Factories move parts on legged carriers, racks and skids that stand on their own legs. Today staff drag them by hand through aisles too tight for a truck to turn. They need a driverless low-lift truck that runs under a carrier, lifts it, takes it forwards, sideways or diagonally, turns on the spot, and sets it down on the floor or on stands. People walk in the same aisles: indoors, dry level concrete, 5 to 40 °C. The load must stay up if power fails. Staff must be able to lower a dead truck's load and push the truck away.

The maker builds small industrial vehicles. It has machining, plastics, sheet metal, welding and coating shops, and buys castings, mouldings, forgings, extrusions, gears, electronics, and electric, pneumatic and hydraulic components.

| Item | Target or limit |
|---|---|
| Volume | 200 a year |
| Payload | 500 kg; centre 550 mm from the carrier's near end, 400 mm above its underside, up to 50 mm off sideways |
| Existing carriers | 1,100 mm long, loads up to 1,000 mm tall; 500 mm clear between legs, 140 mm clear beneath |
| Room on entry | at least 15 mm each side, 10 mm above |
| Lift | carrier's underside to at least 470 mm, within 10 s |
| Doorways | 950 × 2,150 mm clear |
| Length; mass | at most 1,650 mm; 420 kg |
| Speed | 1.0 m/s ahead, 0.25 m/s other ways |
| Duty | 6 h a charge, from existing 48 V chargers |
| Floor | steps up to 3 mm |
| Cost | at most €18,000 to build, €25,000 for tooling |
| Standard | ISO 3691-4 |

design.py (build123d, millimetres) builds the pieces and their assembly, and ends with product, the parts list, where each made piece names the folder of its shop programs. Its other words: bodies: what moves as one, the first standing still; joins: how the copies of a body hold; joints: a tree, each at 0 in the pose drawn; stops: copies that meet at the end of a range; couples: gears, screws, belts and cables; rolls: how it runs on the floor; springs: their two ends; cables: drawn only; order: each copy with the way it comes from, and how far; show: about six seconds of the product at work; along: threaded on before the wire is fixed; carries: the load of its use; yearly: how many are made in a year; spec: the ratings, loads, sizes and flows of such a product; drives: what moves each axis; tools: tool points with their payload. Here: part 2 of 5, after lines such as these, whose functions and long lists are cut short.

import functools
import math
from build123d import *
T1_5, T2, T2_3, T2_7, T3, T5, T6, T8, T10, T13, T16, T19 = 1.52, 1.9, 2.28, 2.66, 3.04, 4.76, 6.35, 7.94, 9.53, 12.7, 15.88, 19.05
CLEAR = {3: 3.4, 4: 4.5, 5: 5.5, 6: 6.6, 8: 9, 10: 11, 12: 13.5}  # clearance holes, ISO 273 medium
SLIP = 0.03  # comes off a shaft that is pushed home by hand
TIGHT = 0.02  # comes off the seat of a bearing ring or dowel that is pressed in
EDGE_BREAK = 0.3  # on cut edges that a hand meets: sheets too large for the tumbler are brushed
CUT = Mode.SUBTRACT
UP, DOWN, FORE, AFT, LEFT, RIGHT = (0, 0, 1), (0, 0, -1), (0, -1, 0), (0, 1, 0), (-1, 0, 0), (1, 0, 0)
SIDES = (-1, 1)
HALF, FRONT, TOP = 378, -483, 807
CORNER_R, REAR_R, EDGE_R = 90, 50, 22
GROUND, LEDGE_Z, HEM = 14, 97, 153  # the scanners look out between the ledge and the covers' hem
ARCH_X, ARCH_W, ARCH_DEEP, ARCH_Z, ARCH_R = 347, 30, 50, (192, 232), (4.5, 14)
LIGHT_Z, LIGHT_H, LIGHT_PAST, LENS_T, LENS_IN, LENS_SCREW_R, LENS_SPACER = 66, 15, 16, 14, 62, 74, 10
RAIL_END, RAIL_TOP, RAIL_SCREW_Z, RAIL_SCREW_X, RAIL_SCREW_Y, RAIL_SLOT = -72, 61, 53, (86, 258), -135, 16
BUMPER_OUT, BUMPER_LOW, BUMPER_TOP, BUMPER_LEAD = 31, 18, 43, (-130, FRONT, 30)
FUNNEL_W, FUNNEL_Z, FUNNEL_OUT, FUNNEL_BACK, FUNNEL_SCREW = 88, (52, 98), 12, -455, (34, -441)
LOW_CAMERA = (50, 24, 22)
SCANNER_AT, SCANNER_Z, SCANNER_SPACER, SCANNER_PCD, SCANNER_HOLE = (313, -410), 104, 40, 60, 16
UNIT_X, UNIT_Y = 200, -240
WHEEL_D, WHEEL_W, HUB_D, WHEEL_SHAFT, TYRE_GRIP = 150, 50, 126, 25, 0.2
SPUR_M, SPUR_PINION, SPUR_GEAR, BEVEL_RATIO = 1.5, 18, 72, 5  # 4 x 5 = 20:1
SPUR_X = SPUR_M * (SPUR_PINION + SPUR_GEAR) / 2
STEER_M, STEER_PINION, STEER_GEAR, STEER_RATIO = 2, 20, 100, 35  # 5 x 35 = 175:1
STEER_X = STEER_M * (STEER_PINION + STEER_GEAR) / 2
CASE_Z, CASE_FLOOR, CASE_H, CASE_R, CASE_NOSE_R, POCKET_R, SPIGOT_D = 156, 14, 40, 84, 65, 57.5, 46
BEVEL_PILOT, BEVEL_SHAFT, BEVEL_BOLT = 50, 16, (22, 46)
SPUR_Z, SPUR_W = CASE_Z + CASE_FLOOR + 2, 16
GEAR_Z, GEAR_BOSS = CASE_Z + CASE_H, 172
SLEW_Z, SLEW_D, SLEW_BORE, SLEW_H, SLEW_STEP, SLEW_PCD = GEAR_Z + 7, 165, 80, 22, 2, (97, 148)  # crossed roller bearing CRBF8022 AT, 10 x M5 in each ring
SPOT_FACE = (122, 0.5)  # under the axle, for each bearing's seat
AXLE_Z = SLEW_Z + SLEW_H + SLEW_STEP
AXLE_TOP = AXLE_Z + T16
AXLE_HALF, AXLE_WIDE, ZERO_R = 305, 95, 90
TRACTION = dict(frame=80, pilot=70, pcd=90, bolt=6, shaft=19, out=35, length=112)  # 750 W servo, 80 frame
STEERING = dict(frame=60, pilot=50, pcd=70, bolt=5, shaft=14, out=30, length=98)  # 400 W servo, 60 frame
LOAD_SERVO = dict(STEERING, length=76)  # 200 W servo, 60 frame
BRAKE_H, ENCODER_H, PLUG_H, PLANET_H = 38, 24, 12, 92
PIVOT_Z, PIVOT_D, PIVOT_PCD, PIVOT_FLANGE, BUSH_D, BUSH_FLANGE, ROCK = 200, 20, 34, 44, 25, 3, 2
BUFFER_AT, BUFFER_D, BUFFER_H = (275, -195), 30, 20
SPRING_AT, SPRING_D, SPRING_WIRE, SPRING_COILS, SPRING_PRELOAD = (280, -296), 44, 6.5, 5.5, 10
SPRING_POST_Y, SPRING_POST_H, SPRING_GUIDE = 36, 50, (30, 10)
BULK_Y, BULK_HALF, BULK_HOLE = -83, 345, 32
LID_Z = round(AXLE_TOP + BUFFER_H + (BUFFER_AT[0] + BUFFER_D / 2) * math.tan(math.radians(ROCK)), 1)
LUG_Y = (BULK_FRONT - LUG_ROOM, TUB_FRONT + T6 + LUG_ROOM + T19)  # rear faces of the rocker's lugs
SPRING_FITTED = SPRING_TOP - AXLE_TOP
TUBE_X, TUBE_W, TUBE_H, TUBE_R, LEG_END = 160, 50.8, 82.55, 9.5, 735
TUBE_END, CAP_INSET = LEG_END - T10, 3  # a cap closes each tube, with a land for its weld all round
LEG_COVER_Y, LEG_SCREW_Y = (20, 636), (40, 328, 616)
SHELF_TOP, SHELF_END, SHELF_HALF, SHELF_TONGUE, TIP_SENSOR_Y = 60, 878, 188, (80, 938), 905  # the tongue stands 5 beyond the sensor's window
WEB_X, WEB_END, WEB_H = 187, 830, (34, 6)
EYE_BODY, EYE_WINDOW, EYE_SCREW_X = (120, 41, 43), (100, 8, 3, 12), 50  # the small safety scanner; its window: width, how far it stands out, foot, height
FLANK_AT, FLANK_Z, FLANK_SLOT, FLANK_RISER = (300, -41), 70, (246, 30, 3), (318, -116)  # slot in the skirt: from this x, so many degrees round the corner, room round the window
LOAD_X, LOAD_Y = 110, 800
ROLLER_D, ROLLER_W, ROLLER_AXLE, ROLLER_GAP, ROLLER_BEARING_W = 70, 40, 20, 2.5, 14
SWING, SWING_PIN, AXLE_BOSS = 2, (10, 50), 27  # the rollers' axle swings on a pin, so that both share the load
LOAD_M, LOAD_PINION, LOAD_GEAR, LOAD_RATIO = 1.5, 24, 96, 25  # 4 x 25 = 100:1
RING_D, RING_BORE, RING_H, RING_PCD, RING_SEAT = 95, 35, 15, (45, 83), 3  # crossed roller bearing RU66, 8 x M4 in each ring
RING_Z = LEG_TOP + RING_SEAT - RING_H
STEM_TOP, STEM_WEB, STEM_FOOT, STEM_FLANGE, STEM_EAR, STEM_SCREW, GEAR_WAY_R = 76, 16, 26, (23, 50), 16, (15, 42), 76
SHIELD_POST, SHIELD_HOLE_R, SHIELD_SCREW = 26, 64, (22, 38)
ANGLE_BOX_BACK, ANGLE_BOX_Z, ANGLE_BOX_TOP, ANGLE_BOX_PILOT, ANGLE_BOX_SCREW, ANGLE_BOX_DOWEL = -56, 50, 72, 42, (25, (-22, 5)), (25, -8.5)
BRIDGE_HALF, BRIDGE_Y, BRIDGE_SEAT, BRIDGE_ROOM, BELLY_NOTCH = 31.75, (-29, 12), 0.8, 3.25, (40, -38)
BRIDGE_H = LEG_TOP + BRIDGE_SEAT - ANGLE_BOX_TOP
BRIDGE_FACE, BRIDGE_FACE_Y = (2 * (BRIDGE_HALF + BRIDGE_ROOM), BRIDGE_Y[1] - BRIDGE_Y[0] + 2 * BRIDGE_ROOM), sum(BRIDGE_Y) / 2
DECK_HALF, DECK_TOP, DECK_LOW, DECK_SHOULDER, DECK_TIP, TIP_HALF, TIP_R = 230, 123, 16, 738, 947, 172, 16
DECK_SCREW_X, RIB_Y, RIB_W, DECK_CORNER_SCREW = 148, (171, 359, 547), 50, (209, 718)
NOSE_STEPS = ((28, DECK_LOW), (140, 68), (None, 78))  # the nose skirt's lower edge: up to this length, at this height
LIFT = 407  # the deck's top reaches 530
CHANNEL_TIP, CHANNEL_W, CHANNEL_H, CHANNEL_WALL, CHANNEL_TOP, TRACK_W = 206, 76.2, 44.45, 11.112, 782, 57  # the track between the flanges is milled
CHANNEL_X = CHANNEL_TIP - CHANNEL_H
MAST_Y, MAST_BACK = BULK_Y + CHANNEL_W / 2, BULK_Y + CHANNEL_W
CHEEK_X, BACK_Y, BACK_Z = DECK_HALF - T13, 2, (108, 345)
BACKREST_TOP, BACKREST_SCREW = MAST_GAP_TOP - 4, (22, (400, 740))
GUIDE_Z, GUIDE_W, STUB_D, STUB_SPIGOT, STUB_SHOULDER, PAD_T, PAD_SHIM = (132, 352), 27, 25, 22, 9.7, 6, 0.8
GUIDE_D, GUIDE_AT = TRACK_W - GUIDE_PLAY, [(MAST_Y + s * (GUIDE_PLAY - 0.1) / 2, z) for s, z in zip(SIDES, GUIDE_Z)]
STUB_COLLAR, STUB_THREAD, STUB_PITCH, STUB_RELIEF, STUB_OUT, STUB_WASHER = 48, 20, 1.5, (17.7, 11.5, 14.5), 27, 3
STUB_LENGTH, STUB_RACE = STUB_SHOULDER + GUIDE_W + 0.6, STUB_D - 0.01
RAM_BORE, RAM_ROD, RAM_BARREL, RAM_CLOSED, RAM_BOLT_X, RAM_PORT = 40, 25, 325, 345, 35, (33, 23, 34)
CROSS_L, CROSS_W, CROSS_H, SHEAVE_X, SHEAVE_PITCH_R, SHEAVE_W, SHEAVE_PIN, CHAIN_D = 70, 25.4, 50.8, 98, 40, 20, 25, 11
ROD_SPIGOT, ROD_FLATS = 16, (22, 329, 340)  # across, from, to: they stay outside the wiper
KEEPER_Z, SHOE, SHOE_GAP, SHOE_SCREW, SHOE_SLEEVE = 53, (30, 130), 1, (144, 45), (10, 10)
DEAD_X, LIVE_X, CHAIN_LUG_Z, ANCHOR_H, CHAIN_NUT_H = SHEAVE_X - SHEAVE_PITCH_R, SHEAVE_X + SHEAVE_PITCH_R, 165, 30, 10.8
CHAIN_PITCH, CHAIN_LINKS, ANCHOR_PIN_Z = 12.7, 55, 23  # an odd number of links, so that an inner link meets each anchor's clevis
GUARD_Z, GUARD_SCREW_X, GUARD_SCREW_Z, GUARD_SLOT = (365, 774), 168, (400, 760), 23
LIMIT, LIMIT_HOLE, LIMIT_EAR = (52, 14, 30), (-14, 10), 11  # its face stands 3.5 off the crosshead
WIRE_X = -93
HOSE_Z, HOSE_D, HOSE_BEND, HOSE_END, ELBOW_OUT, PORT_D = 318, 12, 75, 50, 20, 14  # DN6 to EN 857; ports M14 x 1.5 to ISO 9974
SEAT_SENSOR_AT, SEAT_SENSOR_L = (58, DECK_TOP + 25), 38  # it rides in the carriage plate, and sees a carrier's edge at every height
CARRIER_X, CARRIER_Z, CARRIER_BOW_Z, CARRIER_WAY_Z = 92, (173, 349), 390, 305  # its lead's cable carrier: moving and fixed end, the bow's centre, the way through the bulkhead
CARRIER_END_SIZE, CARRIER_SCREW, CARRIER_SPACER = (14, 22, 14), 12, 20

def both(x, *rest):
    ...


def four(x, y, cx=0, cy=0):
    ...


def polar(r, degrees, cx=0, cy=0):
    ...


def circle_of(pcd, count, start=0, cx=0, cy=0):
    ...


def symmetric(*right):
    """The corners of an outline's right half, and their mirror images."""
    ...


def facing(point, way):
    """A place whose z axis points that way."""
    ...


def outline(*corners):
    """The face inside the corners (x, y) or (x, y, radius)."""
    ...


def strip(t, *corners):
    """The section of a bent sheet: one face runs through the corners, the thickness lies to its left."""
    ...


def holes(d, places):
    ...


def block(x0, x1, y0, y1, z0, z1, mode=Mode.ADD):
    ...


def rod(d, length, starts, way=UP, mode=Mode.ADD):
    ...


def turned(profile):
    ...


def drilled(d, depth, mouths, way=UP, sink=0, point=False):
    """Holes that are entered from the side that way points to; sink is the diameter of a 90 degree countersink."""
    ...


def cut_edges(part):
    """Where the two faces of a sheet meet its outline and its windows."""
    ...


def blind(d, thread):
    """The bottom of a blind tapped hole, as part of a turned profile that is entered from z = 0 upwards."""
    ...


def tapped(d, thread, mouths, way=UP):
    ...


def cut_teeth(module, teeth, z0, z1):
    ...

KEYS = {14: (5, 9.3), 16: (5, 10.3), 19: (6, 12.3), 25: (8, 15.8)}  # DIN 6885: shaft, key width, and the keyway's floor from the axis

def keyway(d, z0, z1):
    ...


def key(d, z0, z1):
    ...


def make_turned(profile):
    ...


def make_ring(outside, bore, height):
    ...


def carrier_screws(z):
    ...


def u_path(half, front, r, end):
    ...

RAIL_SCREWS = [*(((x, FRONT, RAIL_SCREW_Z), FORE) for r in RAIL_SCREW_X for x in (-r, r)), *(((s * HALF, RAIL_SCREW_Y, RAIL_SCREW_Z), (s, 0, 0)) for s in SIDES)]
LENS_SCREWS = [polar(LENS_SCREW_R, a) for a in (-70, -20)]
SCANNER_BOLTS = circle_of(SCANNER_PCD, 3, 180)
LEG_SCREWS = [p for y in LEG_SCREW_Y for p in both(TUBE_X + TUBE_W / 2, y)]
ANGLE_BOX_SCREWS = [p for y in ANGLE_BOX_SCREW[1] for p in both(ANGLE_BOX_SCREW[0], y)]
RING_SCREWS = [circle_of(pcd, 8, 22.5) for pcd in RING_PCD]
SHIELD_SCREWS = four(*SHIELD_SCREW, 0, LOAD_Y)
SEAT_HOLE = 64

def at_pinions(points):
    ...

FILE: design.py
def make_seat_plate(bored=True):
    """Both axes of each swivel gear pair are cut into this one plate, after the leg is welded."""
    with BuildPart() as part:
        with BuildSketch():
            add(outline(*symmetric((TUBE_X + 31, LEG_COVER_Y[1] + 6, 6), (TUBE_X + 31, LEG_END + 10), (LOAD_X + 56, LOAD_Y + 58, 25))))
            holes(SEAT_HOLE, both(LOAD_X, LOAD_Y))
            holes(4, [*SHIELD_SCREWS, *((s * LOAD_X + x, LOAD_Y + y) for s in SIDES for x, y in RING_SCREWS[1])])
            holes(10, at_pinions([(SUN_SCREW[0], ANGLE_BOX_BACK - SUN_SCREW[2])]))  # a key reaches each motor's clamp screw here
        extrude(amount=T13)
        drilled(CLEAR[5], T13, [(*p, T13) for p in at_pinions(ANGLE_BOX_SCREWS)], sink=2.24 * 5 + 1)
        if bored:  # recesses centre the swivel bearings; the gearboxes' bridges lie on faced seats, on two dowels each
            drilled(RING_D, RING_SEAT, both(LOAD_X, LOAD_Y, 0), DOWN, sink=RING_D + 1)
            with BuildSketch(), Locations(*at_pinions([(0, BRIDGE_FACE_Y)])):
                RectangleRounded(*BRIDGE_FACE, 8)
            extrude(amount=BRIDGE_SEAT, mode=CUT)
            drilled(6 - TIGHT, T13, [(*p, 0) for p in at_pinions(both(*ANGLE_BOX_DOWEL))], DOWN)
    return part.part


def make_gear_shield():
    """Runs close under the swivel gears' rims, and keeps what the rollers throw off the teeth."""
    side, front = LOAD_X + GEAR_WAY_R - 2, LEG_END + 2
    with BuildPart() as part:
        with BuildSketch():
            add(outline(*symmetric((side, front, 3), (side, LOAD_Y + GEAR_WAY_R - 2, GEAR_WAY_R - 4))))
            holes(2 * SHIELD_HOLE_R, both(LOAD_X, LOAD_Y))
            with Locations(*both(LOAD_X, front)):  # the gearboxes close these gaps
                Rectangle(56, 30, mode=CUT)
            holes(CLEAR[4], SHIELD_SCREWS)
        extrude(amount=T2_3)
    return part.part


def make_nose_shelf(brushed=True):
    """Guards the load wheels and carries the tip sensor."""
    side, (half, tip) = TUBE_X + TUBE_W - CAP_INSET, SHELF_TONGUE
    with BuildPart() as part:
        with BuildSketch():
            add(outline(*symmetric((LOAD_X + GEAR_WAY_R, LOAD_Y + GEAR_WAY_R, GEAR_WAY_R - 2), (LOAD_X + GEAR_WAY_R, LEG_END), (side, LEG_END), (side, LOAD_Y + 5),
                                   (SHELF_HALF, SHELF_END, 6), (LOAD_X + 30, SHELF_END + 16, 20), (half, SHELF_END + 16, 6), (half, tip, 12))))
            holes(4, both(EYE_SCREW_X, TIP_SENSOR_Y))
        extrude(amount=T13)
        if brushed:
            chamfer(cut_edges(part), EDGE_BREAK)
    return part.part


def make_nose_web():
    """Stands on the shelf's arm, against the tube's cap: 800 N on the sensor gives 23 MPa at the root and 55 MPa where the web ends."""
    with BuildPart() as part:
        with BuildSketch(Plane.YZ):
            add(outline((LEG_END, 0), (WEB_END, 0), (WEB_END, WEB_H[1]), (LEG_END + 15, WEB_H[0]), (LEG_END, WEB_H[0])))
        extrude(amount=T6)
    return part.part


def make_scanner_tab():
    """Welded to the bulkhead under the ledge; a flank scanner hangs under it."""
    half = EYE_BODY[0] / 2 - 1
    with BuildPart() as part:
        with BuildSketch():
            add(outline(*symmetric((BULK_HALF - FLANK_AT[0] - 7, BULK_Y - FLANK_AT[1]), (half, -12, 5), (half, 14, 6))))
            holes(4, both(EYE_SCREW_X, 0))
        extrude(amount=T6)
    return part.part


def make_leg_cover():
    with BuildPart() as part:
        with BuildSketch():
            add(outline(*symmetric((TUBE_X + 38, LEG_COVER_Y[0], 6), (TUBE_X + 38, LEG_COVER_Y[1], 6))))
            holes(CLEAR[6], LEG_SCREWS)
        extrude(amount=T1_5)
    return part.part


# ================================================================ bumper, lights, low camera
def make_bumper_rail(brushed=True):
    with BuildPart() as part:
        with BuildSketch(Plane.XY.offset(GROUND)):
            add(strip(T2_7, *u_path(HALF + T2_7, FRONT - T2_7, CORNER_R + 2, RAIL_END)))
        extrude(amount=RAIL_TOP - GROUND)
        block(-FUNNEL_W / 2 - 11, FUNNEL_W / 2 + 11, FRONT - 5, FRONT + 1, BUMPER_TOP + 3, RAIL_TOP, CUT)
        with BuildSketch(*(Plane(facing(*screw)) for screw in RAIL_SCREWS)):
            SlotOverall(RAIL_SLOT, CLEAR[4])
        extrude(amount=T2_7, mode=CUT)
        rod(8, T2_7, [BUMPER_LEAD], FORE, CUT)
        if brushed:
            chamfer(cut_edges(part), EDGE_BREAK)
    return part.part


def make_bumper():
    out = T2_7 + BUMPER_OUT
    with BuildPart() as part:
        with BuildSketch(Plane.XY.offset(BUMPER_LOW)):
            add(strip(BUMPER_OUT, *u_path(HALF + out, FRONT - out, CORNER_R + 1.5 + BUMPER_OUT, RAIL_END)))
        extrude(amount=BUMPER_TOP - BUMPER_LOW)
        rim = [e for e in part.edges().filter_by(Plane.XY) if e.length > BUMPER_OUT + 1 and (abs(e.center().X) > HALF + out - 1 or e.center().Y < FRONT - out + 1 or e.geom_type == GeomType.CIRCLE and e.radius > CORNER_R + 10)]
        fillet(rim, 11)
    return part.part


def corner_band(outer, inner):
    return strip(outer - inner, (0, -outer), (outer, -outer, outer), (outer, 0))


def make_light_lens():
    with BuildPart() as part:
        with BuildSketch():
            add(corner_band(CORNER_R - 0.3, LENS_IN))
            holes(CLEAR[4], LENS_SCREWS)
        extrude(amount=LENS_T)
    return part.part


def make_light_strip():
    with BuildPart() as part:
        extrude(Pos(0, 0, 2) * corner_band(LENS_IN - 0.1, LENS_IN - 4), amount=LENS_T - 4)
    return part.part


FUNNEL_MID = sum(FUNNEL_Z) / 2
TONGUE_Z = (LEDGE_Z - T6 - 6, LEDGE_Z - T6)
LOW_CAMERA_SCREWS = both(16, FUNNEL_BACK + LOW_CAMERA[1] / 2)


def make_funnel():
    mouth = FRONT - FUNNEL_OUT
    with BuildPart() as part:
        block(-FUNNEL_W / 2, FUNNEL_W / 2, mouth, FUNNEL_BACK, *FUNNEL_Z)
        block(-FUNNEL_W / 2, FUNNEL_W / 2, FUNNEL_BACK, FUNNEL_BACK + 26, *TONGUE_Z)
        with BuildSketch(Plane.XZ.offset(-mouth)):
            with Locations((0, FUNNEL_MID)):
                Rectangle(FUNNEL_W - 10, FUNNEL_Z[1] - FUNNEL_Z[0] - 7)
        with BuildSketch(Plane.XZ.offset(2 - FUNNEL_BACK)) as throat:
            with Locations((0, FUNNEL_MID - 1)):
                Rectangle(42, 17)
        loft(mode=CUT)
        extrude(throat.sketch, amount=-2, mode=CUT)
        drilled(CLEAR[4], 6, both(*FUNNEL_SCREW, TONGUE_Z[1]))
        drilled(CLEAR[3], 6, [(*p, TONGUE_Z[1]) for p in LOW_CAMERA_SCREWS], sink=2.24 * 3 + 1)
    return part.part


def make_low_camera():
    w, deep, h = LOW_CAMERA
    with BuildPart() as part:
        block(-w / 2, w / 2, FUNNEL_BACK + 0.5, FUNNEL_BACK + deep, TONGUE_Z[0] - h, TONGUE_Z[0])
        rod(9, 2, [(x, FUNNEL_BACK + 0.5, FUNNEL_MID - 1) for x in (-12, 0, 12)], FORE)
        rod(3, 8, [(*p, TONGUE_Z[0]) for p in LOW_CAMERA_SCREWS], DOWN, CUT)
    return part.part


def make_scanner():
    """Hangs upside down: cap, conical window, body."""
    top = LID_Z - SCANNER_SPACER
    with BuildPart() as part:
        with BuildSketch(Plane.XZ):
            add(outline((0, SCANNER_Z), (42, SCANNER_Z, 12), (46, SCANNER_Z + 19), (45, SCANNER_Z + 19.5), (46, SCANNER_Z + 20), (46, SCANNER_Z + 26),
                        (38, HEM + 4), (47, HEM + 4), (47, top, 4), (0, top)))
        revolve(axis=Axis.Z)
        block(40, 48.5, -13, 13, ARCH_Z[0] + 4, ARCH_Z[1] - 8)
        rod(14, 14, [(0, 0, top)])
        rod(5, 12, [(*p, top) for p in SCANNER_BOLTS], DOWN, CUT)
    return part.part


def make_call_antenna():
    with BuildPart() as part:
        with BuildSketch(Plane.XY.offset(-21)):
            RegularPolygon(14, 6)
        extrude(amount=21)
        rod(18, 19, [(0, 0, -40)])
        rod(16, 12, [(0, 0, 0)])
    return part.part


# ================================================================ rocker axle
SLEW_HOLES = [circle_of(pcd, 10, start) for pcd, start in zip(SLEW_PCD, (45, 18))]
SLEW_SCREWS = [p for k, p in enumerate(SLEW_HOLES[0]) if k % 5]  # two holes lie under the motor's screws, and two over the spur gear
CASE_SCREWS = SLEW_HOLES[1][1:9]
PLANET_SCREWS = circle_of(STEERING["pcd"], 4)
AXLE_CLAMPS = four(125, 76)
LID_SCREWS, LID_SCREW_DEEP = [polar((POCKET_R + CASE_NOSE_R) / 2, a, SPUR_X) for a in (-65, 0, 65)], 8
BEVEL_SCREWS = four(*BEVEL_BOLT, SPUR_X)


def servo_bolts(servo, cx=0, cy=0):
    return circle_of(servo["pcd"], 4, 45, cx, cy)


def make_axle(faced=True):
    arm, end, at_units = 34, UNIT_Y - LUG_Y[0], lambda points: [(s * (UNIT_X + x), s * y) for s in SIDES for x, y in points]
    with BuildPart() as part:
        with BuildSketch():
            add(outline(*symmetric((arm, LUG_Y[1] - T19 - UNIT_Y), (arm, -AXLE_WIDE, 25), (AXLE_HALF, -AXLE_WIDE, 40), (AXLE_HALF, AXLE_WIDE, 40), (arm, AXLE_WIDE, 15), (arm, -end))))
            holes(6, at_units(servo_bolts(TRACTION)))
            holes(5, at_units([(x - STEER_X, y) for x, y in PLANET_SCREWS]))
            holes(8, [*both(BUFFER_AT[0], BUFFER_AT[1] - UNIT_Y), *both(SPRING_AT[0], SPRING_AT[1] - UNIT_Y), *both(UNIT_X + ZERO_R, 0)])
            holes(CLEAR[8], AXLE_CLAMPS)
        extrude(amount=T16)
        drilled(CLEAR[5], T16, [(*p, T16) for p in at_units(SLEW_SCREWS)], sink=2.24 * 5 + 1)
        drilled(TRACTION["pilot"], T16, both(UNIT_X, 0, T16), sink=TRACTION["pilot"] + 1)
        drilled(STEERING["pilot"], T16, both(UNIT_X - STEER_X, 0, T16), sink=STEERING["pilot"] + 1)
        if faced:
            drilled(*SPOT_FACE, both(UNIT_X, 0, 0), DOWN)
    return part.part


SEAT_FLANGE = SLEW_STEP + SPOT_FACE[1]
SLEW_SEAT = [(50, -6, 0.5), (SLEW_BORE - SLIP, -6, 0.8), (SLEW_BORE - SLIP, 0), (116, 0, 0.3), (116, SEAT_FLANGE, 0.3), (TRACTION["pilot"] - SLIP, SEAT_FLANGE),
             (TRACTION["pilot"] - SLIP, SEAT_FLANGE + 6, 0.8), (50, SEAT_FLANGE + 6, 0.5)]


def make_slew_seat():
    """Centres the slewing bearing in the motor's own bore, and holds its turning ring off the axle."""
    with BuildPart() as part:
        add(make_turned(SLEW_SEAT))
        drilled(CLEAR[5], SEAT_FLANGE, [(*p, SEAT_FLANGE) for p in SLEW_SCREWS])
    return part.part


def make_rocker_spring():
    return make_ring(SPRING_D, SPRING_D - 2 * SPRING_WIRE, SPRING_FITTED)


def make_spring_cap():
    with BuildPart() as part:
        with BuildSketch():
            RectangleRounded(SPRING_D + 2, 2 * SPRING_POST_Y + 24, 12)
            holes(8, [(0, 0)])
            holes(CLEAR[8], [(0, s * SPRING_POST_Y) for s in SIDES])
        extrude(amount=T13)
    return part.part


LUG_OUTLINE = symmetric((28, -28, 26), (28, AXLE_Z - PIVOT_Z))


def make_rocker_lug():
    """The front lug holds a bush, whose pin is screwed to the tub from outside."""
    with BuildPart() as part:
        with BuildSketch(Plane.XZ):
            add(outline(*LUG_OUTLINE))
        extrude(amount=T19)
        drilled(BUSH_D, T19, [(0, 0, 0)], AFT, sink=BUSH_D + 1)
    return part.part


def make_pin_lug():
    """The rear lug holds the pin, which runs in a bush in the bulkhead and comes out forwards, between the drive units, with the ram left in place."""
    with BuildPart() as part:
        with BuildSketch(Plane.XZ):
            add(outline(*LUG_OUTLINE))
            holes(5, circle_of(PIVOT_PCD, 3))
        extrude(amount=T19)
        drilled(PIVOT_D, T19, [(0, -T19, 0)], FORE, sink=PIVOT_D + 1)
    return part.part


BUSH = [(PIVOT_D, 0), (32, 0), (32, BUSH_FLANGE), (BUSH_D, BUSH_FLANGE), (BUSH_D, BUSH_FLANGE + 18, 0.5), (PIVOT_D, BUSH_FLANGE + 18)]
PIVOT_PIN = [(0, -6), (PIVOT_FLANGE, -6, 0.5), (PIVOT_FLANGE, 0, 0.5), (PIVOT_D - 0.04, 0), (PIVOT_D - 0.04, 42, 1), (0, 42)]


def make_pivot_pin():
    with BuildPart() as part:
        add(make_turned(PIVOT_PIN))
        drilled(CLEAR[5], 6, [(*p, -6) for p in circle_of(PIVOT_PCD, 3)], DOWN)
    return part.part


def make_buffer():
    return make_turned([(0, -10), (8, -10), (8, 0), (BUFFER_D, 0), (BUFFER_D, BUFFER_H), (0, BUFFER_H)])


def make_zero_switch():
    with BuildPart() as part:
        rod(8, 40, [(0, 0, 0)])
        with BuildSketch(Plane.XY.offset(AXLE_TOP - GEAR_Z - 25.5)):
            RegularPolygon(7.5, 6)
        extrude(amount=4)
    return part.part


# ================================================================ servo motors
def servo_end(servo, brake):
    return servo["length"] + BRAKE_H * brake + ENCODER_H


def make_stator(servo):
    """IEC-style square flange on z = 0, shaft towards -z."""
    frame, flange = servo["frame"], servo["bolt"] * 2 - 2
    with BuildPart() as part:
        with BuildSketch():
            RectangleRounded(frame, frame, 4)
        extrude(amount=servo["length"])
        for x, y in servo_bolts(servo):
            with Locations((x * 1.15, y * 1.15, flange)):
                Box(frame / 3.6, frame / 3.6, servo["length"], align=(Align.CENTER, Align.CENTER, Align.MIN), mode=CUT)
        rod(CLEAR[servo["bolt"]], flange, [(*p, 0) for p in servo_bolts(servo)], mode=CUT)
        rod(servo["pilot"] - SLIP, 3, [(0, 0, -3)])
        rod(servo["shaft"] + 0.1, servo["length"] + 3, [(0, 0, -3)], mode=CUT)
        rod(frame / 2 + 1, servo["length"] - 24, [(0, 0, 12)], mode=CUT)
    return part.part


def make_rotor(servo, brake=False):
    with BuildPart() as part:
        rod(servo["shaft"] - 0.02, servo["out"] + servo["length"], [(0, 0, -servo["out"])])
        rod(servo["frame"] / 2, servo["length"] - 24.4, [(0, 0, 12.2)])
        rod(10, BRAKE_H * brake + 12, [(0, 0, servo["length"])])
        if brake:
            rod(52, 5, [(0, 0, servo["length"] + 4)])
            key(servo["shaft"], -27, -6)
            block(1 - servo["shaft"] / 2, -servo["shaft"], -8, 8, -servo["out"], -6, CUT)  # flat for the set screws
    return part.part


def make_brake():
    return make_turned([(53, 0), (74, 0), (74, 10), (76, 10), (76, BRAKE_H, 1), (11, BRAKE_H), (11, 9.3), (53, 9.3)])


def make_encoder():
    return make_turned([(11, 0), (52, 0), (52, ENCODER_H, 3), (18, ENCODER_H), (18, ENCODER_H + PLUG_H, 1), (0, ENCODER_H + PLUG_H), (0, 13), (11, 13)])


# ================================================================ drive unit
def case_outline():
    lean = math.degrees(math.acos((CASE_R - CASE_NOSE_R) / SPUR_X))
    big, small = [polar(CASE_R, a) for a in (lean, 180, -lean)], [polar(CASE_NOSE_R, a, SPUR_X) for a in (-lean, 0, lean)]
    return Face(Wire([Edge.make_three_point_arc(*big), Edge.make_line(big[-1], small[0]), Edge.make_three_point_arc(*small), Edge.make_line(small[-1], big[0])]))


def make_gear_case():
    with BuildPart() as part:
        extrude(case_outline(), amount=CASE_H, dir=UP)
        drilled(2 * POCKET_R, CASE_H - CASE_FLOOR, [(SPUR_X, 0, CASE_H)])
        drilled(SPIGOT_D, CASE_H - CASE_FLOOR, [(0, 0, CASE_H)])
        drilled(BEVEL_PILOT, CASE_FLOOR, [(SPUR_X, 0, CASE_FLOOR)])
        drilled(6, CASE_FLOOR, [(*p, CASE_FLOOR) for p in BEVEL_SCREWS])
        drilled(CLEAR[5], CASE_H, [(*p, CASE_H) for p in CASE_SCREWS])
        tapped(3, LID_SCREW_DEEP, [(*p, CASE_H) for p in LID_SCREWS])
    return part.part


def make_case_lid():
    """Keeps the grease in the case's nose; the steering gear covers the rest."""
    with BuildPart() as part:
        with BuildSketch():
            with Locations((SPUR_X, 0)):
                Circle(CASE_NOSE_R + 2)
            Circle(GEAR_BOSS / 2 + 0.4, mode=CUT)
            Rectangle(2 * SPUR_X - 10, GEAR_BOSS, mode=CUT)
        extrude(amount=T3)
        drilled(CLEAR[3], T3, [(*p, T3) for p in LID_SCREWS], sink=2.24 * 3)
    return part.part


def tip_d(module, teeth):
    return module * (teeth + 2)


STEER_FACE = (4, 24)

STEER_GEAR_BLANK = [(34, -7, 0.5), (SPIGOT_D - SLIP, -7, 0.5), (SPIGOT_D - SLIP, 0), (GEAR_BOSS, 0, 0.5), (GEAR_BOSS, STEER_FACE[0]), (tip_d(STEER_M, STEER_GEAR), STEER_FACE[0], 0.5),
                    (tip_d(STEER_M, STEER_GEAR), STEER_FACE[1], 0.5), (SLEW_D, STEER_FACE[1], 0.8), (SLEW_D, SLEW_Z - GEAR_Z),
                    (126, SLEW_Z - GEAR_Z), (126, SLEW_Z - GEAR_Z - 1), (34, SLEW_Z - GEAR_Z - 1, 0.5)]  # its floor stands clear of the fixed ring


def make_steering_gear():
    with BuildPart() as part:
        add(make_turned(STEER_GEAR_BLANK))
        cut_teeth(STEER_M, STEER_GEAR, *STEER_FACE)
        drilled(CLEAR[5], SLEW_Z - GEAR_Z, [(*p, 0) for p in CASE_SCREWS], DOWN)
        drilled(8, 4, [(ZERO_R, 0, STEER_FACE[1])], point=True)  # the zero switch sees this
    return part.part


PINION_BORE, PINION_HUB = 14, 30
CARRIER_END, CARRIER_SHOULDER = -35, -5  # from the gearbox's flange
STEER_PINION_FACE, STEER_PINION_H = 22, AXLE_TOP + CARRIER_SHOULDER - GEAR_Z - STEER_FACE[0]
STEER_PINION_WELL = (22, STEER_PINION_H + CARRIER_END - CARRIER_SHOULDER - 0.5)  # for the screw and washer that draw it against the shaft's shoulder
LOAD_PINION_FACE, LOAD_PINION_H = 13, 24
LOAD_SET_Z = (LOAD_PINION_FACE + LOAD_PINION_H) / 2


def pinion_outside(module, teeth, face, height):
    return [(tip_d(module, teeth), 0, 0.5), (tip_d(module, teeth), face, 0.5), (PINION_HUB, face), (PINION_HUB, height, 0.5), (PINION_BORE, height, 0.5)]


STEER_PINION_BLANK = [(STEER_PINION_WELL[0], 0, 0.5), *pinion_outside(STEER_M, STEER_PINION, STEER_PINION_FACE, STEER_PINION_H), (PINION_BORE, STEER_PINION_WELL[1]), STEER_PINION_WELL]
LOAD_PINION_BLANK = [(PINION_BORE, 0, 0.5), *pinion_outside(LOAD_M, LOAD_PINION, LOAD_PINION_FACE, LOAD_PINION_H)]


def make_steering_pinion():
    with BuildPart() as part:
        add(make_turned(STEER_PINION_BLANK))
        cut_teeth(STEER_M, STEER_PINION, 0, STEER_PINION_FACE)
        keyway(PINION_BORE, 0, STEER_PINION_H)
    return part.part


def make_load_pinion():
    with BuildPart() as part:
        add(make_turned(LOAD_PINION_BLANK))
        cut_teeth(LOAD_M, LOAD_PINION, 0, LOAD_PINION_FACE)
        keyway(PINION_BORE, 0, LOAD_PINION_H)
        drilled(6, 12, [(-PINION_HUB / 2, 0, LOAD_SET_Z)], LEFT)
    return part.part


SHAFT_FACE, SHAFT_SET_Z, SOCKET_D, SOCKET_TOP, CHIP_HOLE = (1, 19), (46, 60), 32, 68, (8, 43)
SOCKET_FLOOR = AXLE_TOP - TRACTION["out"] - CASE_Z - CASE_FLOOR
PINION_SHAFT = [(0, SHAFT_FACE[0]), (tip_d(SPUR_M, SPUR_PINION), SHAFT_FACE[0], 0.5), (tip_d(SPUR_M, SPUR_PINION), SHAFT_FACE[1]), (22, SHAFT_FACE[1]), (22, 33), (SOCKET_D, 33),
                (SOCKET_D, SOCKET_TOP, 0.5), (TRACTION["shaft"], SOCKET_TOP, 0.5), (TRACTION["shaft"], SOCKET_FLOOR), (0, SOCKET_FLOOR)]


def make_pinion_shaft():
    """Keyed on the motor's shaft, which bottoms in it; it runs on the motor's two bearings alone, with 190 N on its teeth at rated torque."""
    with BuildPart() as part:
        add(make_turned(PINION_SHAFT))
        cut_teeth(SPUR_M, SPUR_PINION, *SHAFT_FACE)
        drilled(CHIP_HOLE[0], 10, [(SOCKET_D / 2, 0, CHIP_HOLE[1])], RIGHT)  # the keyway runs out into this
        keyway(TRACTION["shaft"], CHIP_HOLE[1], SOCKET_TOP)
        drilled(6, 12, [(-SOCKET_D / 2, 0, z) for z in SHAFT_SET_Z], LEFT)
    return part.part


SPUR_HUB, SPUR_SEAT = 12, 20
SPUR_BLANK = [(BEVEL_SHAFT, 0, 0.5), (34, 0, 0.5), (34, SPUR_HUB), (tip_d(SPUR_M, SPUR_GEAR), SPUR_HUB, 0.5), (tip_d(SPUR_M, SPUR_GEAR), SPUR_HUB + SPUR_W, 0.5),
              (30, SPUR_HUB + SPUR_W, 0.5), (30, SPUR_SEAT), (BEVEL_SHAFT, SPUR_SEAT, 0.5)]


def make_spur_gear():
    with BuildPart() as part:
        add(make_turned(SPUR_BLANK))
        cut_teeth(SPUR_M, SPUR_GEAR, SPUR_HUB, SPUR_HUB + SPUR_W)
        keyway(BEVEL_SHAFT, 0, SPUR_SEAT)
    return part.part


HUB_SEAT = 30
HUB = [(WHEEL_SHAFT, 0, 0.8), (HUB_D, 0, 1), (HUB_D, WHEEL_W), (HUB_D + 5, WHEEL_W), (HUB_D + 5, WHEEL_W + 3, 0.5), (102, WHEEL_W + 3, 1), (102, HUB_SEAT), (WHEEL_SHAFT, HUB_SEAT, 0.8)]
TYRE = [(HUB_D - TYRE_GRIP, 0), (WHEEL_D, 0, 2), (WHEEL_D, WHEEL_W, 2), (HUB_D - TYRE_GRIP, WHEEL_W, 1)]
WHEEL_PLACE = facing((WHEEL_W / 2, 0, WHEEL_D / 2), LEFT)
SPUR_PLACE = Pos(SPUR_X, 0, SPUR_Z - SPUR_HUB) * Rot(0, 0, 180 / SPUR_GEAR)


def make_wheel_hub():
    with BuildPart() as part:
        add(make_turned(HUB))
        keyway(WHEEL_SHAFT, 0, HUB_SEAT)
    return part.part


def bevel_output(more=0):
    return [(0, -34.5 - more), (56 + 2 * more, -34.5 - more), (68 + 2 * more, -26), (68 + 2 * more, -20 + more), (32 + more / 4, -20 + more), (32 + more / 4, 0)]


def bevel_input(more=0):
    return [(0, -64 - more), (13 + 2 * more, -64 - more), (17 + 2 * more, -48 + more), (15 + more / 4, -48 + more), (15 + more / 4, -12 - more), (24 + more / 4, -12 - more), (24 + more / 4, 0)]


def make_bevel_case():
    with BuildPart() as part:
        with BuildSketch(Plane.YZ.offset(WHEEL_W / 2 + 4)):
            add(outline(*symmetric((39, WHEEL_D / 2 - 41, 38), (39, CASE_Z - 10))))
        extrude(amount=2 * (SPUR_X - WHEEL_W / 2 - 4))
        with BuildSketch(Plane.XY.offset(CASE_Z - 10)):
            with Locations((SPUR_X, 0)):
                RectangleRounded(70, 110, 8)
            holes(CLEAR[6], BEVEL_SCREWS)
        extrude(amount=10)
        rod(BEVEL_PILOT - SLIP, 3, [(SPUR_X, 0, CASE_Z)])
        add(WHEEL_PLACE * turned([*bevel_output(0.4), (0, 0)]), mode=CUT)
        add(SPUR_PLACE * turned([*bevel_input(0.4), (0, 0)]), mode=CUT)
    return part.part


def make_bevel_shaft(inside, d, seat, screw):
    with BuildPart() as part:
        add(make_turned([*inside, (d - 0.02, 0), (d - 0.02, seat - 0.5, 0.5), (screw, seat - 0.5), (screw, seat - 20), (0, seat - 20)]))
        with BuildSketch(Plane.XY.offset(1)):
            with Locations((d / 2 - 2, 0)):
                Rectangle(KEYS[d][1] - 0.3 - d / 2 + 2, KEYS[d][0] - 0.02, align=(Align.MIN, Align.CENTER))
        extrude(amount=seat - 3)
    return part.part


def race(d, z0, z1, gap):
    """The line between a slewing bearing's rings, with the vee that the rollers run in."""
    mid = (z0 + z1) / 2
    return [(d + gap, mid - 3), (d + 6 + gap, mid), (d + gap, mid + 3)]


def make_slew_inner():
    with BuildPart() as part:
        add(make_turned([(SLEW_BORE, 0, 0.8), (120, 0), *race(120, 0, SLEW_H, 0), (120, SLEW_H), (SLEW_BORE, SLEW_H, 0.8)]))
        rod(5, SLEW_H, [(*p, 0) for p in SLEW_HOLES[0]], mode=CUT)
    return part.part


def make_slew_outer():
    with BuildPart() as part:
        add(make_turned([(120.2, 0), *race(120, 0, SLEW_H, 0.2), (120.2, SLEW_H), (SLEW_D - SLIP, SLEW_H), (SLEW_D - SLIP, 0, 0.8)]))
        rod(5, SLEW_H, [(*p, 0) for p in SLEW_HOLES[1]], mode=CUT)
    return part.part


def sun(more=0):
    """The input of a gearbox whose motor flange lies on z = 0, with the clamping hub for a 14 mm shaft."""
    return [(0, -47 - more), (10 + 2 * more, -47 - more), (10 + 2 * more, -33 - more), (22 + 2 * more, -33 - more), (22 + 2 * more, -20 - more), (36 + 2 * more, -20 - more), (36 + 2 * more, -6 + more)]


SUN_SCREW = (12, 4, -13)


def make_sun():
    x, y, z = SUN_SCREW
    with BuildPart() as part:
        add(make_turned([*sun(), (14, -6), (14, -31), (0, -31)]))
        block(0, 20, -0.6, 0.6, -28, 0, CUT)
        rod(7.5, 16, [SUN_SCREW], AFT, CUT)
        rod(CLEAR[4], y, [(x, 0, z)], AFT, CUT)
        rod(4, 16, [(x, 0, z)], FORE, CUT)
    return part.part


MOTOR_SEAT = [*sun(0.3), (20, -5.7), (20, -3.5), (STEERING["pilot"], -3.5), (STEERING["pilot"], 0), (0, 0)]


def make_planet_case():
    """Its output flange is turned against the motor's, so that a driver reaches the screws from above."""
    with BuildPart() as part:
        with BuildSketch():
            RectangleRounded(60, 60, 4, rotation=45)
            holes(CLEAR[5], PLANET_SCREWS)
        extrude(amount=12)
        with BuildSketch(Plane.XY.offset(PLANET_H - 12)):
            RectangleRounded(60, 60, 4)
        extrude(amount=12)
        rod(STEERING["frame"] - 1, PLANET_H, [(0, 0, 0)])
        rod(STEERING["pilot"] - SLIP, 3, [(0, 0, -3)])
        add(Pos(0, 0, PLANET_H) * turned(MOTOR_SEAT), mode=CUT)
        rod(8, 30, [(*SUN_SCREW[:2], PLANET_H + SUN_SCREW[2])], AFT, CUT)  # the key reaches the clamp screw here
        rod(17.1, 20, [(0, 0, -3)], mode=CUT)
        rod(45, 31, [(0, 0, 14)], mode=CUT)
        rod(5, 12, [(*p, PLANET_H - 12) for p in servo_bolts(STEERING)], mode=CUT)
    return part.part


def make_planet_carrier():
    with BuildPart() as part:
        add(make_turned([(0, CARRIER_END), (13.98, CARRIER_END, 0.5), (13.98, CARRIER_SHOULDER), (17, CARRIER_SHOULDER), (17, 14.2), (44, 14.2), (44, 44.5), (0, 44.5)]))
        key(14, -33, -8)
        rod(5, 13, [(0, 0, CARRIER_END)], mode=CUT)
    return part.part


# ================================================================ load wheel unit
STEM_SCREWS, STEM_DOWELS = four(*STEM_SCREW), [(0, s * STEM_SCREW[1]) for s in SIDES]
LOAD_FACE = 12
LOAD_GEAR_BLANK = [(22, 0, 0.5), (tip_d(LOAD_M, LOAD_GEAR), 0, 0.5), (tip_d(LOAD_M, LOAD_GEAR), LOAD_FACE, 0.5), (58, LOAD_FACE), (58, RING_Z - STEM_TOP), (RING_BORE - SLIP, RING_Z - STEM_TOP),
                   (RING_BORE - SLIP, RING_Z - STEM_TOP + 4, 0.5), (22, RING_Z - STEM_TOP + 4, 0.5)]


def make_load_gear():
    with BuildPart() as part:
        add(make_turned(LOAD_GEAR_BLANK))
        cut_teeth(LOAD_M, LOAD_GEAR, 0, LOAD_FACE)
        drilled(CLEAR[4], RING_Z - STEM_TOP, [(*p, 0) for p in RING_SCREWS[0]], DOWN, sink=2.24 * 4 + 1)
        drilled(6, LOAD_FACE, [(*p, 0) for p in STEM_SCREWS], DOWN)
        drilled(6 + SLIP, LOAD_FACE, [(*p, 0) for p in STEM_DOWELS], DOWN)
    return part.part


EAR_Z, STEM_RELIEF = STEM_TOP - STEM_EAR, ROLLER_D + 6
STEM_OUTLINE = symmetric((STEM_FOOT, GROUND, 10), (STEM_FOOT, EAR_Z, 9), (STEM_FLANGE[1], EAR_Z), (STEM_FLANGE[1], STEM_TOP))
STEM_EYE = round(AXLE_BOSS / math.cos(math.radians(SWING)) + STEM_WEB * math.tan(math.radians(SWING)), 1)  # its edges end the axle's swing


def make_wheel_stem():
    """A web between the rollers, under a flange that takes the side force on four screws."""
    with BuildPart() as part:
        with BuildSketch(Plane.YZ):
            add(outline(*STEM_OUTLINE))
        extrude(amount=STEM_FLANGE[0], both=True)
        for s in SIDES:
            rod(STEM_RELIEF, STEM_FLANGE[0], [(s * STEM_WEB / 2, 0, ROLLER_D / 2)], (s, 0, 0), CUT)
            block(s * STEM_WEB / 2, s * STEM_FLANGE[0], -STEM_FLANGE[1], STEM_FLANGE[1], 0, EAR_Z, CUT)
        drilled(STEM_EYE, STEM_WEB, [(STEM_WEB / 2, 0, ROLLER_D / 2)], RIGHT)
        drilled(SWING_PIN[0] - TIGHT, 2 * STEM_FOOT, [(0, -STEM_FOOT, ROLLER_D / 2)], FORE, sink=SWING_PIN[0] + 1)
        drilled(CLEAR[6], STEM_EAR, [(*p, STEM_TOP) for p in STEM_SCREWS])
        drilled(6 - TIGHT, STEM_EAR, [(*p, STEM_TOP) for p in STEM_DOWELS])
    return part.part


ROLLER_IN = STEM_WEB / 2 + ROLLER_GAP
AXLE_END = ROLLER_IN + ROLLER_W - 0.4
AXLE_HALF_PROFILE = [(AXLE_BOSS, ROLLER_IN, 0.3), (ROLLER_AXLE - 0.02, ROLLER_IN), (ROLLER_AXLE - 0.02, AXLE_END, 0.8), (8, AXLE_END), *((d, AXLE_END - z) for d, z in reversed(blind(8, 16)))]
LOAD_AXLE = [*((d, -z, *more) for d, z, *more in reversed(AXLE_HALF_PROFILE)), *AXLE_HALF_PROFILE]
ROLLER_RIB = (ROLLER_BEARING_W, ROLLER_W - ROLLER_BEARING_W)  # both bearings are pressed against it
LOAD_ROLLER = [(47 - TIGHT, 0, 0.5), (ROLLER_D, 0, 1.5), (ROLLER_D, ROLLER_W, 1.5), (47 - TIGHT, ROLLER_W, 0.5), (47 - TIGHT, ROLLER_RIB[1]), (41, ROLLER_RIB[1]), (41, ROLLER_RIB[0]), (47 - TIGHT, ROLLER_RIB[0])]


def make_roller_axle():
    with BuildPart() as part:
        add(make_turned(LOAD_AXLE))
        drilled(SWING_PIN[0] + SLIP, AXLE_BOSS, [(AXLE_BOSS / 2, 0, 0)], RIGHT)
    return part.part


def make_ring_inner():
    with BuildPart() as part:
        add(make_turned([(RING_BORE, 0), (60, 0), *race(60, 0, RING_H, 0), (60, RING_H), (RING_BORE, RING_H)]))
        rod(4, RING_H, [(*p, 0) for p in RING_SCREWS[0]], mode=CUT)
    return part.part


RING_COUNTERBORE = (8, 4.4)


def make_ring_outer():
    with BuildPart() as part:
        add(make_turned([(60.2, 0), *race(60, 0, RING_H, 0.2), (60.2, RING_H), (RING_D - SLIP, RING_H, 0.6), (RING_D - SLIP, 0)]))
        rod(CLEAR[4], RING_H, [(*p, 0) for p in RING_SCREWS[1]], mode=CUT)
        rod(*RING_COUNTERBORE, [(*p, 0) for p in RING_SCREWS[1]], mode=CUT)
    return part.part


LOAD_MOTOR_PLACE = facing((0, ANGLE_BOX_BACK, ANGLE_BOX_Z), FORE)


def angle_output(more=0):
    return [(0, 33 - more), (40 + 2 * more, 33 - more), (40 + 2 * more, 44 + more), (17 + more / 4, 44 + more), (17 + more / 4, STEM_TOP - 0.5)]


def make_angle_case():
    with BuildPart() as part:
        block(-30, 30, -30, 26, ANGLE_BOX_Z - 30, ANGLE_BOX_TOP)
        fillet(part.edges().filter_by(Axis.Z).group_by(Axis.Y)[-1], 14)
        block(-30, 30, ANGLE_BOX_BACK, -30, ANGLE_BOX_Z - 30, ANGLE_BOX_Z + 30)
        rod(ANGLE_BOX_PILOT - SLIP, 2.5, [(0, 0, ANGLE_BOX_TOP)])
        add(LOAD_MOTOR_PLACE * turned(MOTOR_SEAT), mode=CUT)
        rod(8, 30, [tuple((LOAD_MOTOR_PLACE * Pos(*SUN_SCREW)).position)], UP, CUT)
        add(turned([*angle_output(0.4), (0, STEM_TOP - 0.5)]), mode=CUT)
        rod(5, 12, [(x, ANGLE_BOX_BACK, ANGLE_BOX_Z + z) for x, z in servo_bolts(LOAD_SERVO)], AFT, CUT)
        rod(5, 12, [(*p, ANGLE_BOX_TOP) for p in ANGLE_BOX_SCREWS], DOWN, CUT)
    return part.part


BRIDGE_OUTLINE = symmetric(*((BRIDGE_HALF, y, 3) for y in BRIDGE_Y))


def make_gearbox_bridge():
    """Hangs a gearbox by its pilot from the seat plate, and is open towards the swivel gear.
    With its screws and dowels drawn from above, the drive sinks 1 on to the belly plate and slides out towards the body."""
    with BuildPart() as part:
        with BuildSketch():
            add(outline(*BRIDGE_OUTLINE))
            holes(CLEAR[5], ANGLE_BOX_SCREWS)
            holes(6 + SLIP, both(*ANGLE_BOX_DOWEL))
        extrude(amount=BRIDGE_H)
        drilled(ANGLE_BOX_PILOT, BRIDGE_H, [(0, 0, 0)], DOWN, sink=ANGLE_BOX_PILOT + 1)
    return part.part


def make_angle_output():
    with BuildPart() as part:
        add(make_turned([(0, 33), (40, 33), (40, 36), (17, 36), (17, STEM_TOP - 0.5), (13.98, STEM_TOP - 0.5), (13.98, STEM_TOP + 23, 0.5), (0, STEM_TOP + 23)]))
        key(14, STEM_TOP + 1, STEM_TOP + 21)
    return part.part


def make_small_scanner():
    """One looks out under the nose skirt, and one along each flank of the deck; its screws pass through steel sleeves."""
    (w, deep, h), (wide, out, foot, high) = EYE_BODY, EYE_WINDOW
    with BuildPart() as part:
        with BuildSketch():
            RectangleRounded(w, deep, 4)
            holes(CLEAR[4], both(EYE_SCREW_X, 0))
        extrude(amount=h)
        with BuildSketch(Plane.XY.offset(foot)), Locations((0, deep / 2 - 0.5)):
            Ellipse(wide / 2, out)
        extrude(amount=high)
    return part.part


# ================================================================ deck and carriage
NOSE_LEAN = math.atan2(DECK_HALF - TIP_HALF, DECK_TIP - DECK_SHOULDER)
CHEEK_BACK = 36  # the uprights stop a carrier here, clear of the controls on the rear cover
DECK_SCREWS = [*(p for y in RIB_Y for p in both(DECK_SCREW_X, y)), *both(*DECK_CORNER_SCREW)]


def make_deck_plate(brushed=True):
    with BuildPart() as part:
        with BuildSketch():
            add(outline(*symmetric((CHEEK_X - 0.5, BACK_Y + T10 + 0.5), (CHEEK_X - 0.5, CHEEK_BACK + 10), (DECK_HALF, CHEEK_BACK + 10), (DECK_HALF, DECK_SHOULDER), (TIP_HALF, DECK_TIP, TIP_R))))
        extrude(amount=T6)
        drilled(CLEAR[8], T6, [(*p, T6) for p in DECK_SCREWS], sink=2.24 * 8)
        if brushed:
            chamfer(cut_edges(part), EDGE_BREAK)
    return part.part


def make_deck_rib():
    with BuildPart() as part:
        with BuildSketch():
            Rectangle(2 * CHEEK_X, RIB_W)
            holes(8, both(DECK_SCREW_X, 0))
        extrude(amount=T10)
    return part.part


def make_deck_tab():
    edge = CHEEK_X - DECK_CORNER_SCREW[0]
    with BuildPart() as part:
        with BuildSketch():
            add(outline((edge, -18), (edge, 18), (-14, 18, 12), (-14, -18, 12)))
            holes(8, [(0, 0)])
        extrude(amount=T10)
    return part.part


def make_cheek(brushed=True):
    """One plate is the deck's side skirt and the carriage's upright."""
    top = GUIDE_Z[1] + 28
    with BuildPart() as part:
        with BuildSketch(Plane.YZ):
            add(outline((BULK_Y + 6, DECK_LOW, 10), (DECK_SHOULDER, DECK_LOW), (DECK_SHOULDER, DECK_TOP - T6), (CHEEK_BACK, DECK_TOP - T6, 9),
                        (CHEEK_BACK, BACKREST_TOP, 10), (BACK_Y, BACKREST_TOP, 3), (BACK_Y, BACK_Z[1] + 6, 8), (MAST_Y + 16, top, 15), (BULK_Y + 6, top, 20)))
            holes(STUB_SPIGOT, GUIDE_AT)
            holes(6, [(BACKREST_SCREW[0], z) for z in BACKREST_SCREW[1]])
        extrude(amount=T13)
        if brushed:
            chamfer(cut_edges(part), EDGE_BREAK)
    return part.part


def make_nose_skirt(brushed=True):
    along = lambda s, u: (s * (DECK_HALF - u * math.sin(NOSE_LEAN)), DECK_SHOULDER + u * math.cos(NOSE_LEAN))
    start = T6 * math.tan(NOSE_LEAN)
    with BuildPart() as part:
        with BuildSketch(Plane.XY.offset(NOSE_STEPS[-1][1])):
            add(strip(T6, along(1, start), (TIP_HALF, DECK_TIP, TIP_R), (-TIP_HALF, DECK_TIP, TIP_R), along(-1, start)))
        extrude(amount=DECK_TOP - T6 - NOSE_STEPS[-1][1])
        for length, low in NOSE_STEPS[:-1]:
            with BuildSketch(Plane.XY.offset(low)):
                add(strip(T6, along(1, start), along(1, length)))
                add(strip(T6, along(-1, length), along(-1, start)))
            extrude(amount=NOSE_STEPS[-1][1] - low)
        if brushed:
            chamfer(cut_edges(part), EDGE_BREAK)
    return part.part


def make_back_plate(brushed=True):
    with BuildPart() as part:
        with BuildSketch(Plane.XZ):
            add(outline(*symmetric((CHEEK_X, BACK_Z[0]), (CHEEK_X, BACK_Z[1]))))
            holes(18.5, [SEAT_SENSOR_AT])
            holes(4, carrier_screws(CARRIER_Z[0]))
        extrude(amount=T10)
        if brushed:
            chamfer(cut_edges(part), EDGE_BREAK)
    return part.part


def make_backrest(brushed=True):
    with BuildPart() as part:
        with BuildSketch(Plane.XY.offset(BACK_Z[1] + 1)):
            add(strip(T2, *u_path(CHEEK_X, BACK_Y, 2 * T2 + 0.5, CHEEK_BACK - 1)))
        extrude(amount=BACKREST_TOP - BACK_Z[1] - 1)
        for s in SIDES:
            drilled(CLEAR[6], T2, [(s * CHEEK_X, BACKREST_SCREW[0], z) for z in BACKREST_SCREW[1]], (s, 0, 0))
        if brushed:
            chamfer(cut_edges(part), EDGE_BREAK)
    return part.part


def make_chain_lug():
    with BuildPart() as part:
        with BuildSketch():
            add(outline(*symmetric((20, BULK_Y + 6 - MAST_Y, 10), (20, BACK_Y - MAST_Y))))
            holes(CLEAR[12], [(0, 0)])
        extrude(amount=T16)
    return part.part


STUB_AXLE = [(0, -STUB_OUT), (STUB_THREAD, -STUB_OUT, 1), (STUB_THREAD, -STUB_RELIEF[2]), (STUB_RELIEF[0], -STUB_RELIEF[2]), (STUB_RELIEF[0], -STUB_RELIEF[1]), (STUB_SPIGOT - SLIP, -STUB_RELIEF[1], 0.5),
             (STUB_SPIGOT - SLIP, 0), (STUB_COLLAR, 0, 0.5), (STUB_COLLAR, STUB_SHOULDER, 0.5), (STUB_RACE, STUB_SHOULDER), (STUB_RACE, STUB_LENGTH, 0.8),
             (8, STUB_LENGTH), *((d, STUB_LENGTH - z) for d, z in reversed(blind(8, 16)))]
GUIDE_BORE = 32 - 2 * TIGHT  # takes a needle bearing HK2526
GUIDE_ROLLER = [(GUIDE_BORE, 0, 0.5), (GUIDE_D, 0, 0.8), (GUIDE_D, GUIDE_W, 0.8), (GUIDE_BORE, GUIDE_W, 0.5)]
THRUST_PAD = [(CLEAR[8], 0), (38, 0, 0.5), (38, PAD_T, 1), (2.24 * 8 + 1, PAD_T), (CLEAR[8], PAD_T - (2.24 * 8 + 1 - CLEAR[8]) / 2)]


def make_stub_axle():
    return make_turned(STUB_AXLE)


def make_guide_roller():
    return make_turned(GUIDE_ROLLER)


def make_thrust_pad():
    return make_turned(THRUST_PAD)


GUARD_SCREWS = [p for z in GUARD_SCREW_Z for p in both(GUARD_SCREW_X, z)]


def make_mast_guard():
    top = CHAIN_LUG_Z + T16 + LIFT + 16
    with BuildPart() as part:
        with BuildSketch(Plane.XZ):
            add(outline(*((x, z, 5) for x, z in symmetric((CHANNEL_TIP, GUARD_Z[0]), (CHANNEL_TIP, GUARD_Z[1])))))
            for left, right in ((-LIVE_X - GUARD_SLOT, GUARD_SLOT - LIVE_X), (SEAT_SENSOR_AT[0] - 14, LIVE_X + GUARD_SLOT)):  # the chain lugs pass here, and on the right the pallet sensor
                add(outline((left, 0), (right, 0), (right, top, 15), (left, top, 15)), mode=CUT)
            holes(CLEAR[5], GUARD_SCREWS)
        extrude(amount=T1_5)
    return part.part


# ================================================================ ram, crosshead and chains
PISTON = (20, 80)


def make_ram_barrel():
    x, y, z = RAM_PORT
    with BuildPart() as part:
        with BuildSketch():
            RectangleRounded(2 * RAM_BOLT_X + 20, 50, 8)
            holes(CLEAR[8], both(RAM_BOLT_X, 0))
        extrude(amount=12)
        rod(RAM_BORE + 9, RAM_BARREL, [(0, 0, 0)])
        block(4, x + 10, y - 10, y + 10, 0, z)  # hose-burst valve
        rod(PORT_D, 13, [RAM_PORT], DOWN, CUT)
        rod(RAM_BORE, PISTON[1] - PISTON[0] + LIFT / 2, [(0, 0, PISTON[0])], mode=CUT)
        rod(RAM_ROD + 0.06, RAM_BARREL, [(0, 0, PISTON[0])], mode=CUT)
    return part.part


ROD_END = RAM_CLOSED + CROSS_H - 0.5
RAM = [(0, PISTON[0]), (RAM_BORE - 0.06, PISTON[0]), (RAM_BORE - 0.06, PISTON[1]), (RAM_ROD, PISTON[1]), (RAM_ROD, RAM_CLOSED), (ROD_SPIGOT - 0.05, RAM_CLOSED), (ROD_SPIGOT - 0.05, ROD_END, 1),
       (8, ROD_END), (8, ROD_END - 20), (0, ROD_END - 20)]


def make_ram_rod():
    """The crosshead drops over its spigot on to the shoulder; a spanner holds the flats while the end screw is tightened."""
    across, low, high = ROD_FLATS
    with BuildPart() as part:
        add(make_turned(RAM))
        for s in SIDES:
            block(s * across / 2, s * RAM_ROD, -RAM_ROD, RAM_ROD, low, high, CUT)
    return part.part


def make_cross_block():
    with BuildPart() as part:
        Box(CROSS_L, CROSS_W, CROSS_H)
        drilled(ROD_SPIGOT, CROSS_H, [(0, 0, -CROSS_H / 2)], DOWN, sink=ROD_SPIGOT + 1)
    return part.part


def crosshead_outline():
    with BuildSketch() as sketch:
        SlotCenterToCenter(2 * SHEAVE_X, CROSS_H + 8)
        with Locations(*both(SHEAVE_X, KEEPER_Z / 2)):  # ears for the chain keepers
            SlotCenterToCenter(KEEPER_Z, 20, rotation=90)
    return sketch.sketch


def make_cross_plate():
    with BuildPart() as part:
        with BuildSketch(Plane.XZ):
            add(crosshead_outline())
            holes(SHEAVE_PIN, both(SHEAVE_X, 0))
            holes(CLEAR[6], both(SHEAVE_X, KEEPER_Z))
        extrude(amount=T8)
    return part.part


def make_cross_guide():
    """The crosshead's rear plate; its shoes bear on the channels if one chain pulls alone, and spare the rod."""
    with BuildPart() as part:
        with BuildSketch(Plane.XZ):
            add(crosshead_outline())
            Rectangle(2 * SHOE_SCREW[0], CROSS_H + 8)
            with Locations(*both(SHOE_SCREW[0], 0)):
                RectangleRounded(SHOE[0] - 4, SHOE[1], 5)
            holes(SHEAVE_PIN, both(SHEAVE_X, 0))
            holes(6, both(SHEAVE_X, KEEPER_Z))
            holes(8, four(*SHOE_SCREW))
            holes(4, [(WIRE_X, 2 - CROSS_H / 2)])  # the height encoder's wire hooks in here
        extrude(amount=T8)
    return part.part


SHOE_HOLES = [(0, s * SHOE_SCREW[1]) for s in SIDES]


def make_guide_shoe():
    face = CHANNEL_X - SHOE_GAP - SHOE_SCREW[0]
    with BuildPart() as part:
        with BuildSketch():
            with Locations((face - SHOE[0] / 2, 0)):
                RectangleRounded(*SHOE, 5)
            holes(SHOE_SLEEVE[0] + 0.2, SHOE_HOLES)
        extrude(amount=T10)
    return part.part


SHEAVE_D, TREAD_D = 2 * SHEAVE_PITCH_R + 6, 2 * SHEAVE_PITCH_R - CHAIN_D - 0.6
SHEAVE = [(45, 0), (SHEAVE_D, 0, 0.5), (SHEAVE_D, 3.5), (TREAD_D, 3.5), (TREAD_D, SHEAVE_W - 3.5), (SHEAVE_D, SHEAVE_W - 3.5), (SHEAVE_D, SHEAVE_W, 0.5), (52 - TIGHT, SHEAVE_W, 0.5), (52 - TIGHT, 2.5), (45, 2.5)]  # for a bearing 6205
PIN_LENGTH = CROSS_W + 2 * T8
SHEAVE_AXLE = [(0, -4), (32, -4, 0.5), (32, 0), (SHEAVE_PIN - 0.02, 0), (SHEAVE_PIN - 0.02, PIN_LENGTH - 0.4, 0.8), (8, PIN_LENGTH - 0.4), *((d, PIN_LENGTH - 0.4 - z) for d, z in reversed(blind(8, 16)))]
SPACER_W = (CROSS_W - 15) / 2 - 0.04
SHEAVE_SPACER = [(SHEAVE_PIN + 0.2, 0), (31, 0), (31, SPACER_W), (SHEAVE_PIN + 0.2, SPACER_W)]


def make_sheave():
    return make_turned(SHEAVE)


def make_sheave_pin():
    return make_turned(SHEAVE_AXLE)


def make_sheave_spacer():
    return make_turned(SHEAVE_SPACER)


def make_chain_anchor():
    with BuildPart() as part:
        rod(12, 45, [(0, 0, 0)], DOWN)
        block(-8, 8, -9, 9, 0, ANCHOR_H)
        block(-8, 8, -6, 6, 12, ANCHOR_H, CUT)
        rod(5.1, 18, [(0, -9, ANCHOR_PIN_Z)], AFT)  # the chain's pin
    return part.part


def make_wire_encoder():
    with BuildPart() as part:
        block(-20, 20, -21, 21, 0, 52)
        fillet(part.edges().filter_by(Axis.X).group_by(Axis.Z)[-1], 3)
        block(-10, 10, -35, 35, 0, 3)
        rod(CLEAR[5], 3, [(0, s * 28, 0) for s in SIDES], mode=CUT)
    return part.part


def make_carrier_end():
    w, h, deep = CARRIER_END_SIZE
    with BuildPart() as part:
        with BuildSketch():
            RectangleRounded(2 * CARRIER_SCREW + 10, 12, 3)
            holes(CLEAR[4], both(CARRIER_SCREW, 0))
        extrude(amount=3)
        block(-w / 2, w / 2, -h / 2, h / 2, 0, deep)
        rod(8.5, h, [(0, -h / 2, deep / 2)], AFT, CUT)
    return part.part


def make_limit_switch():
    with BuildPart() as part:
        Box(*LIMIT, align=(Align.CENTER, Align.MIN, Align.CENTER))
        rod(CLEAR[4], LIMIT_EAR, [(LIMIT_HOLE[0], 0, s * LIMIT_HOLE[1]) for s in SIDES], AFT, CUT)
        rod(8, LIMIT[1], [(LIMIT_HOLE[0], LIMIT_EAR, s * LIMIT_HOLE[1]) for s in SIDES], AFT, CUT)
    return part.part


PACK_Y = -52
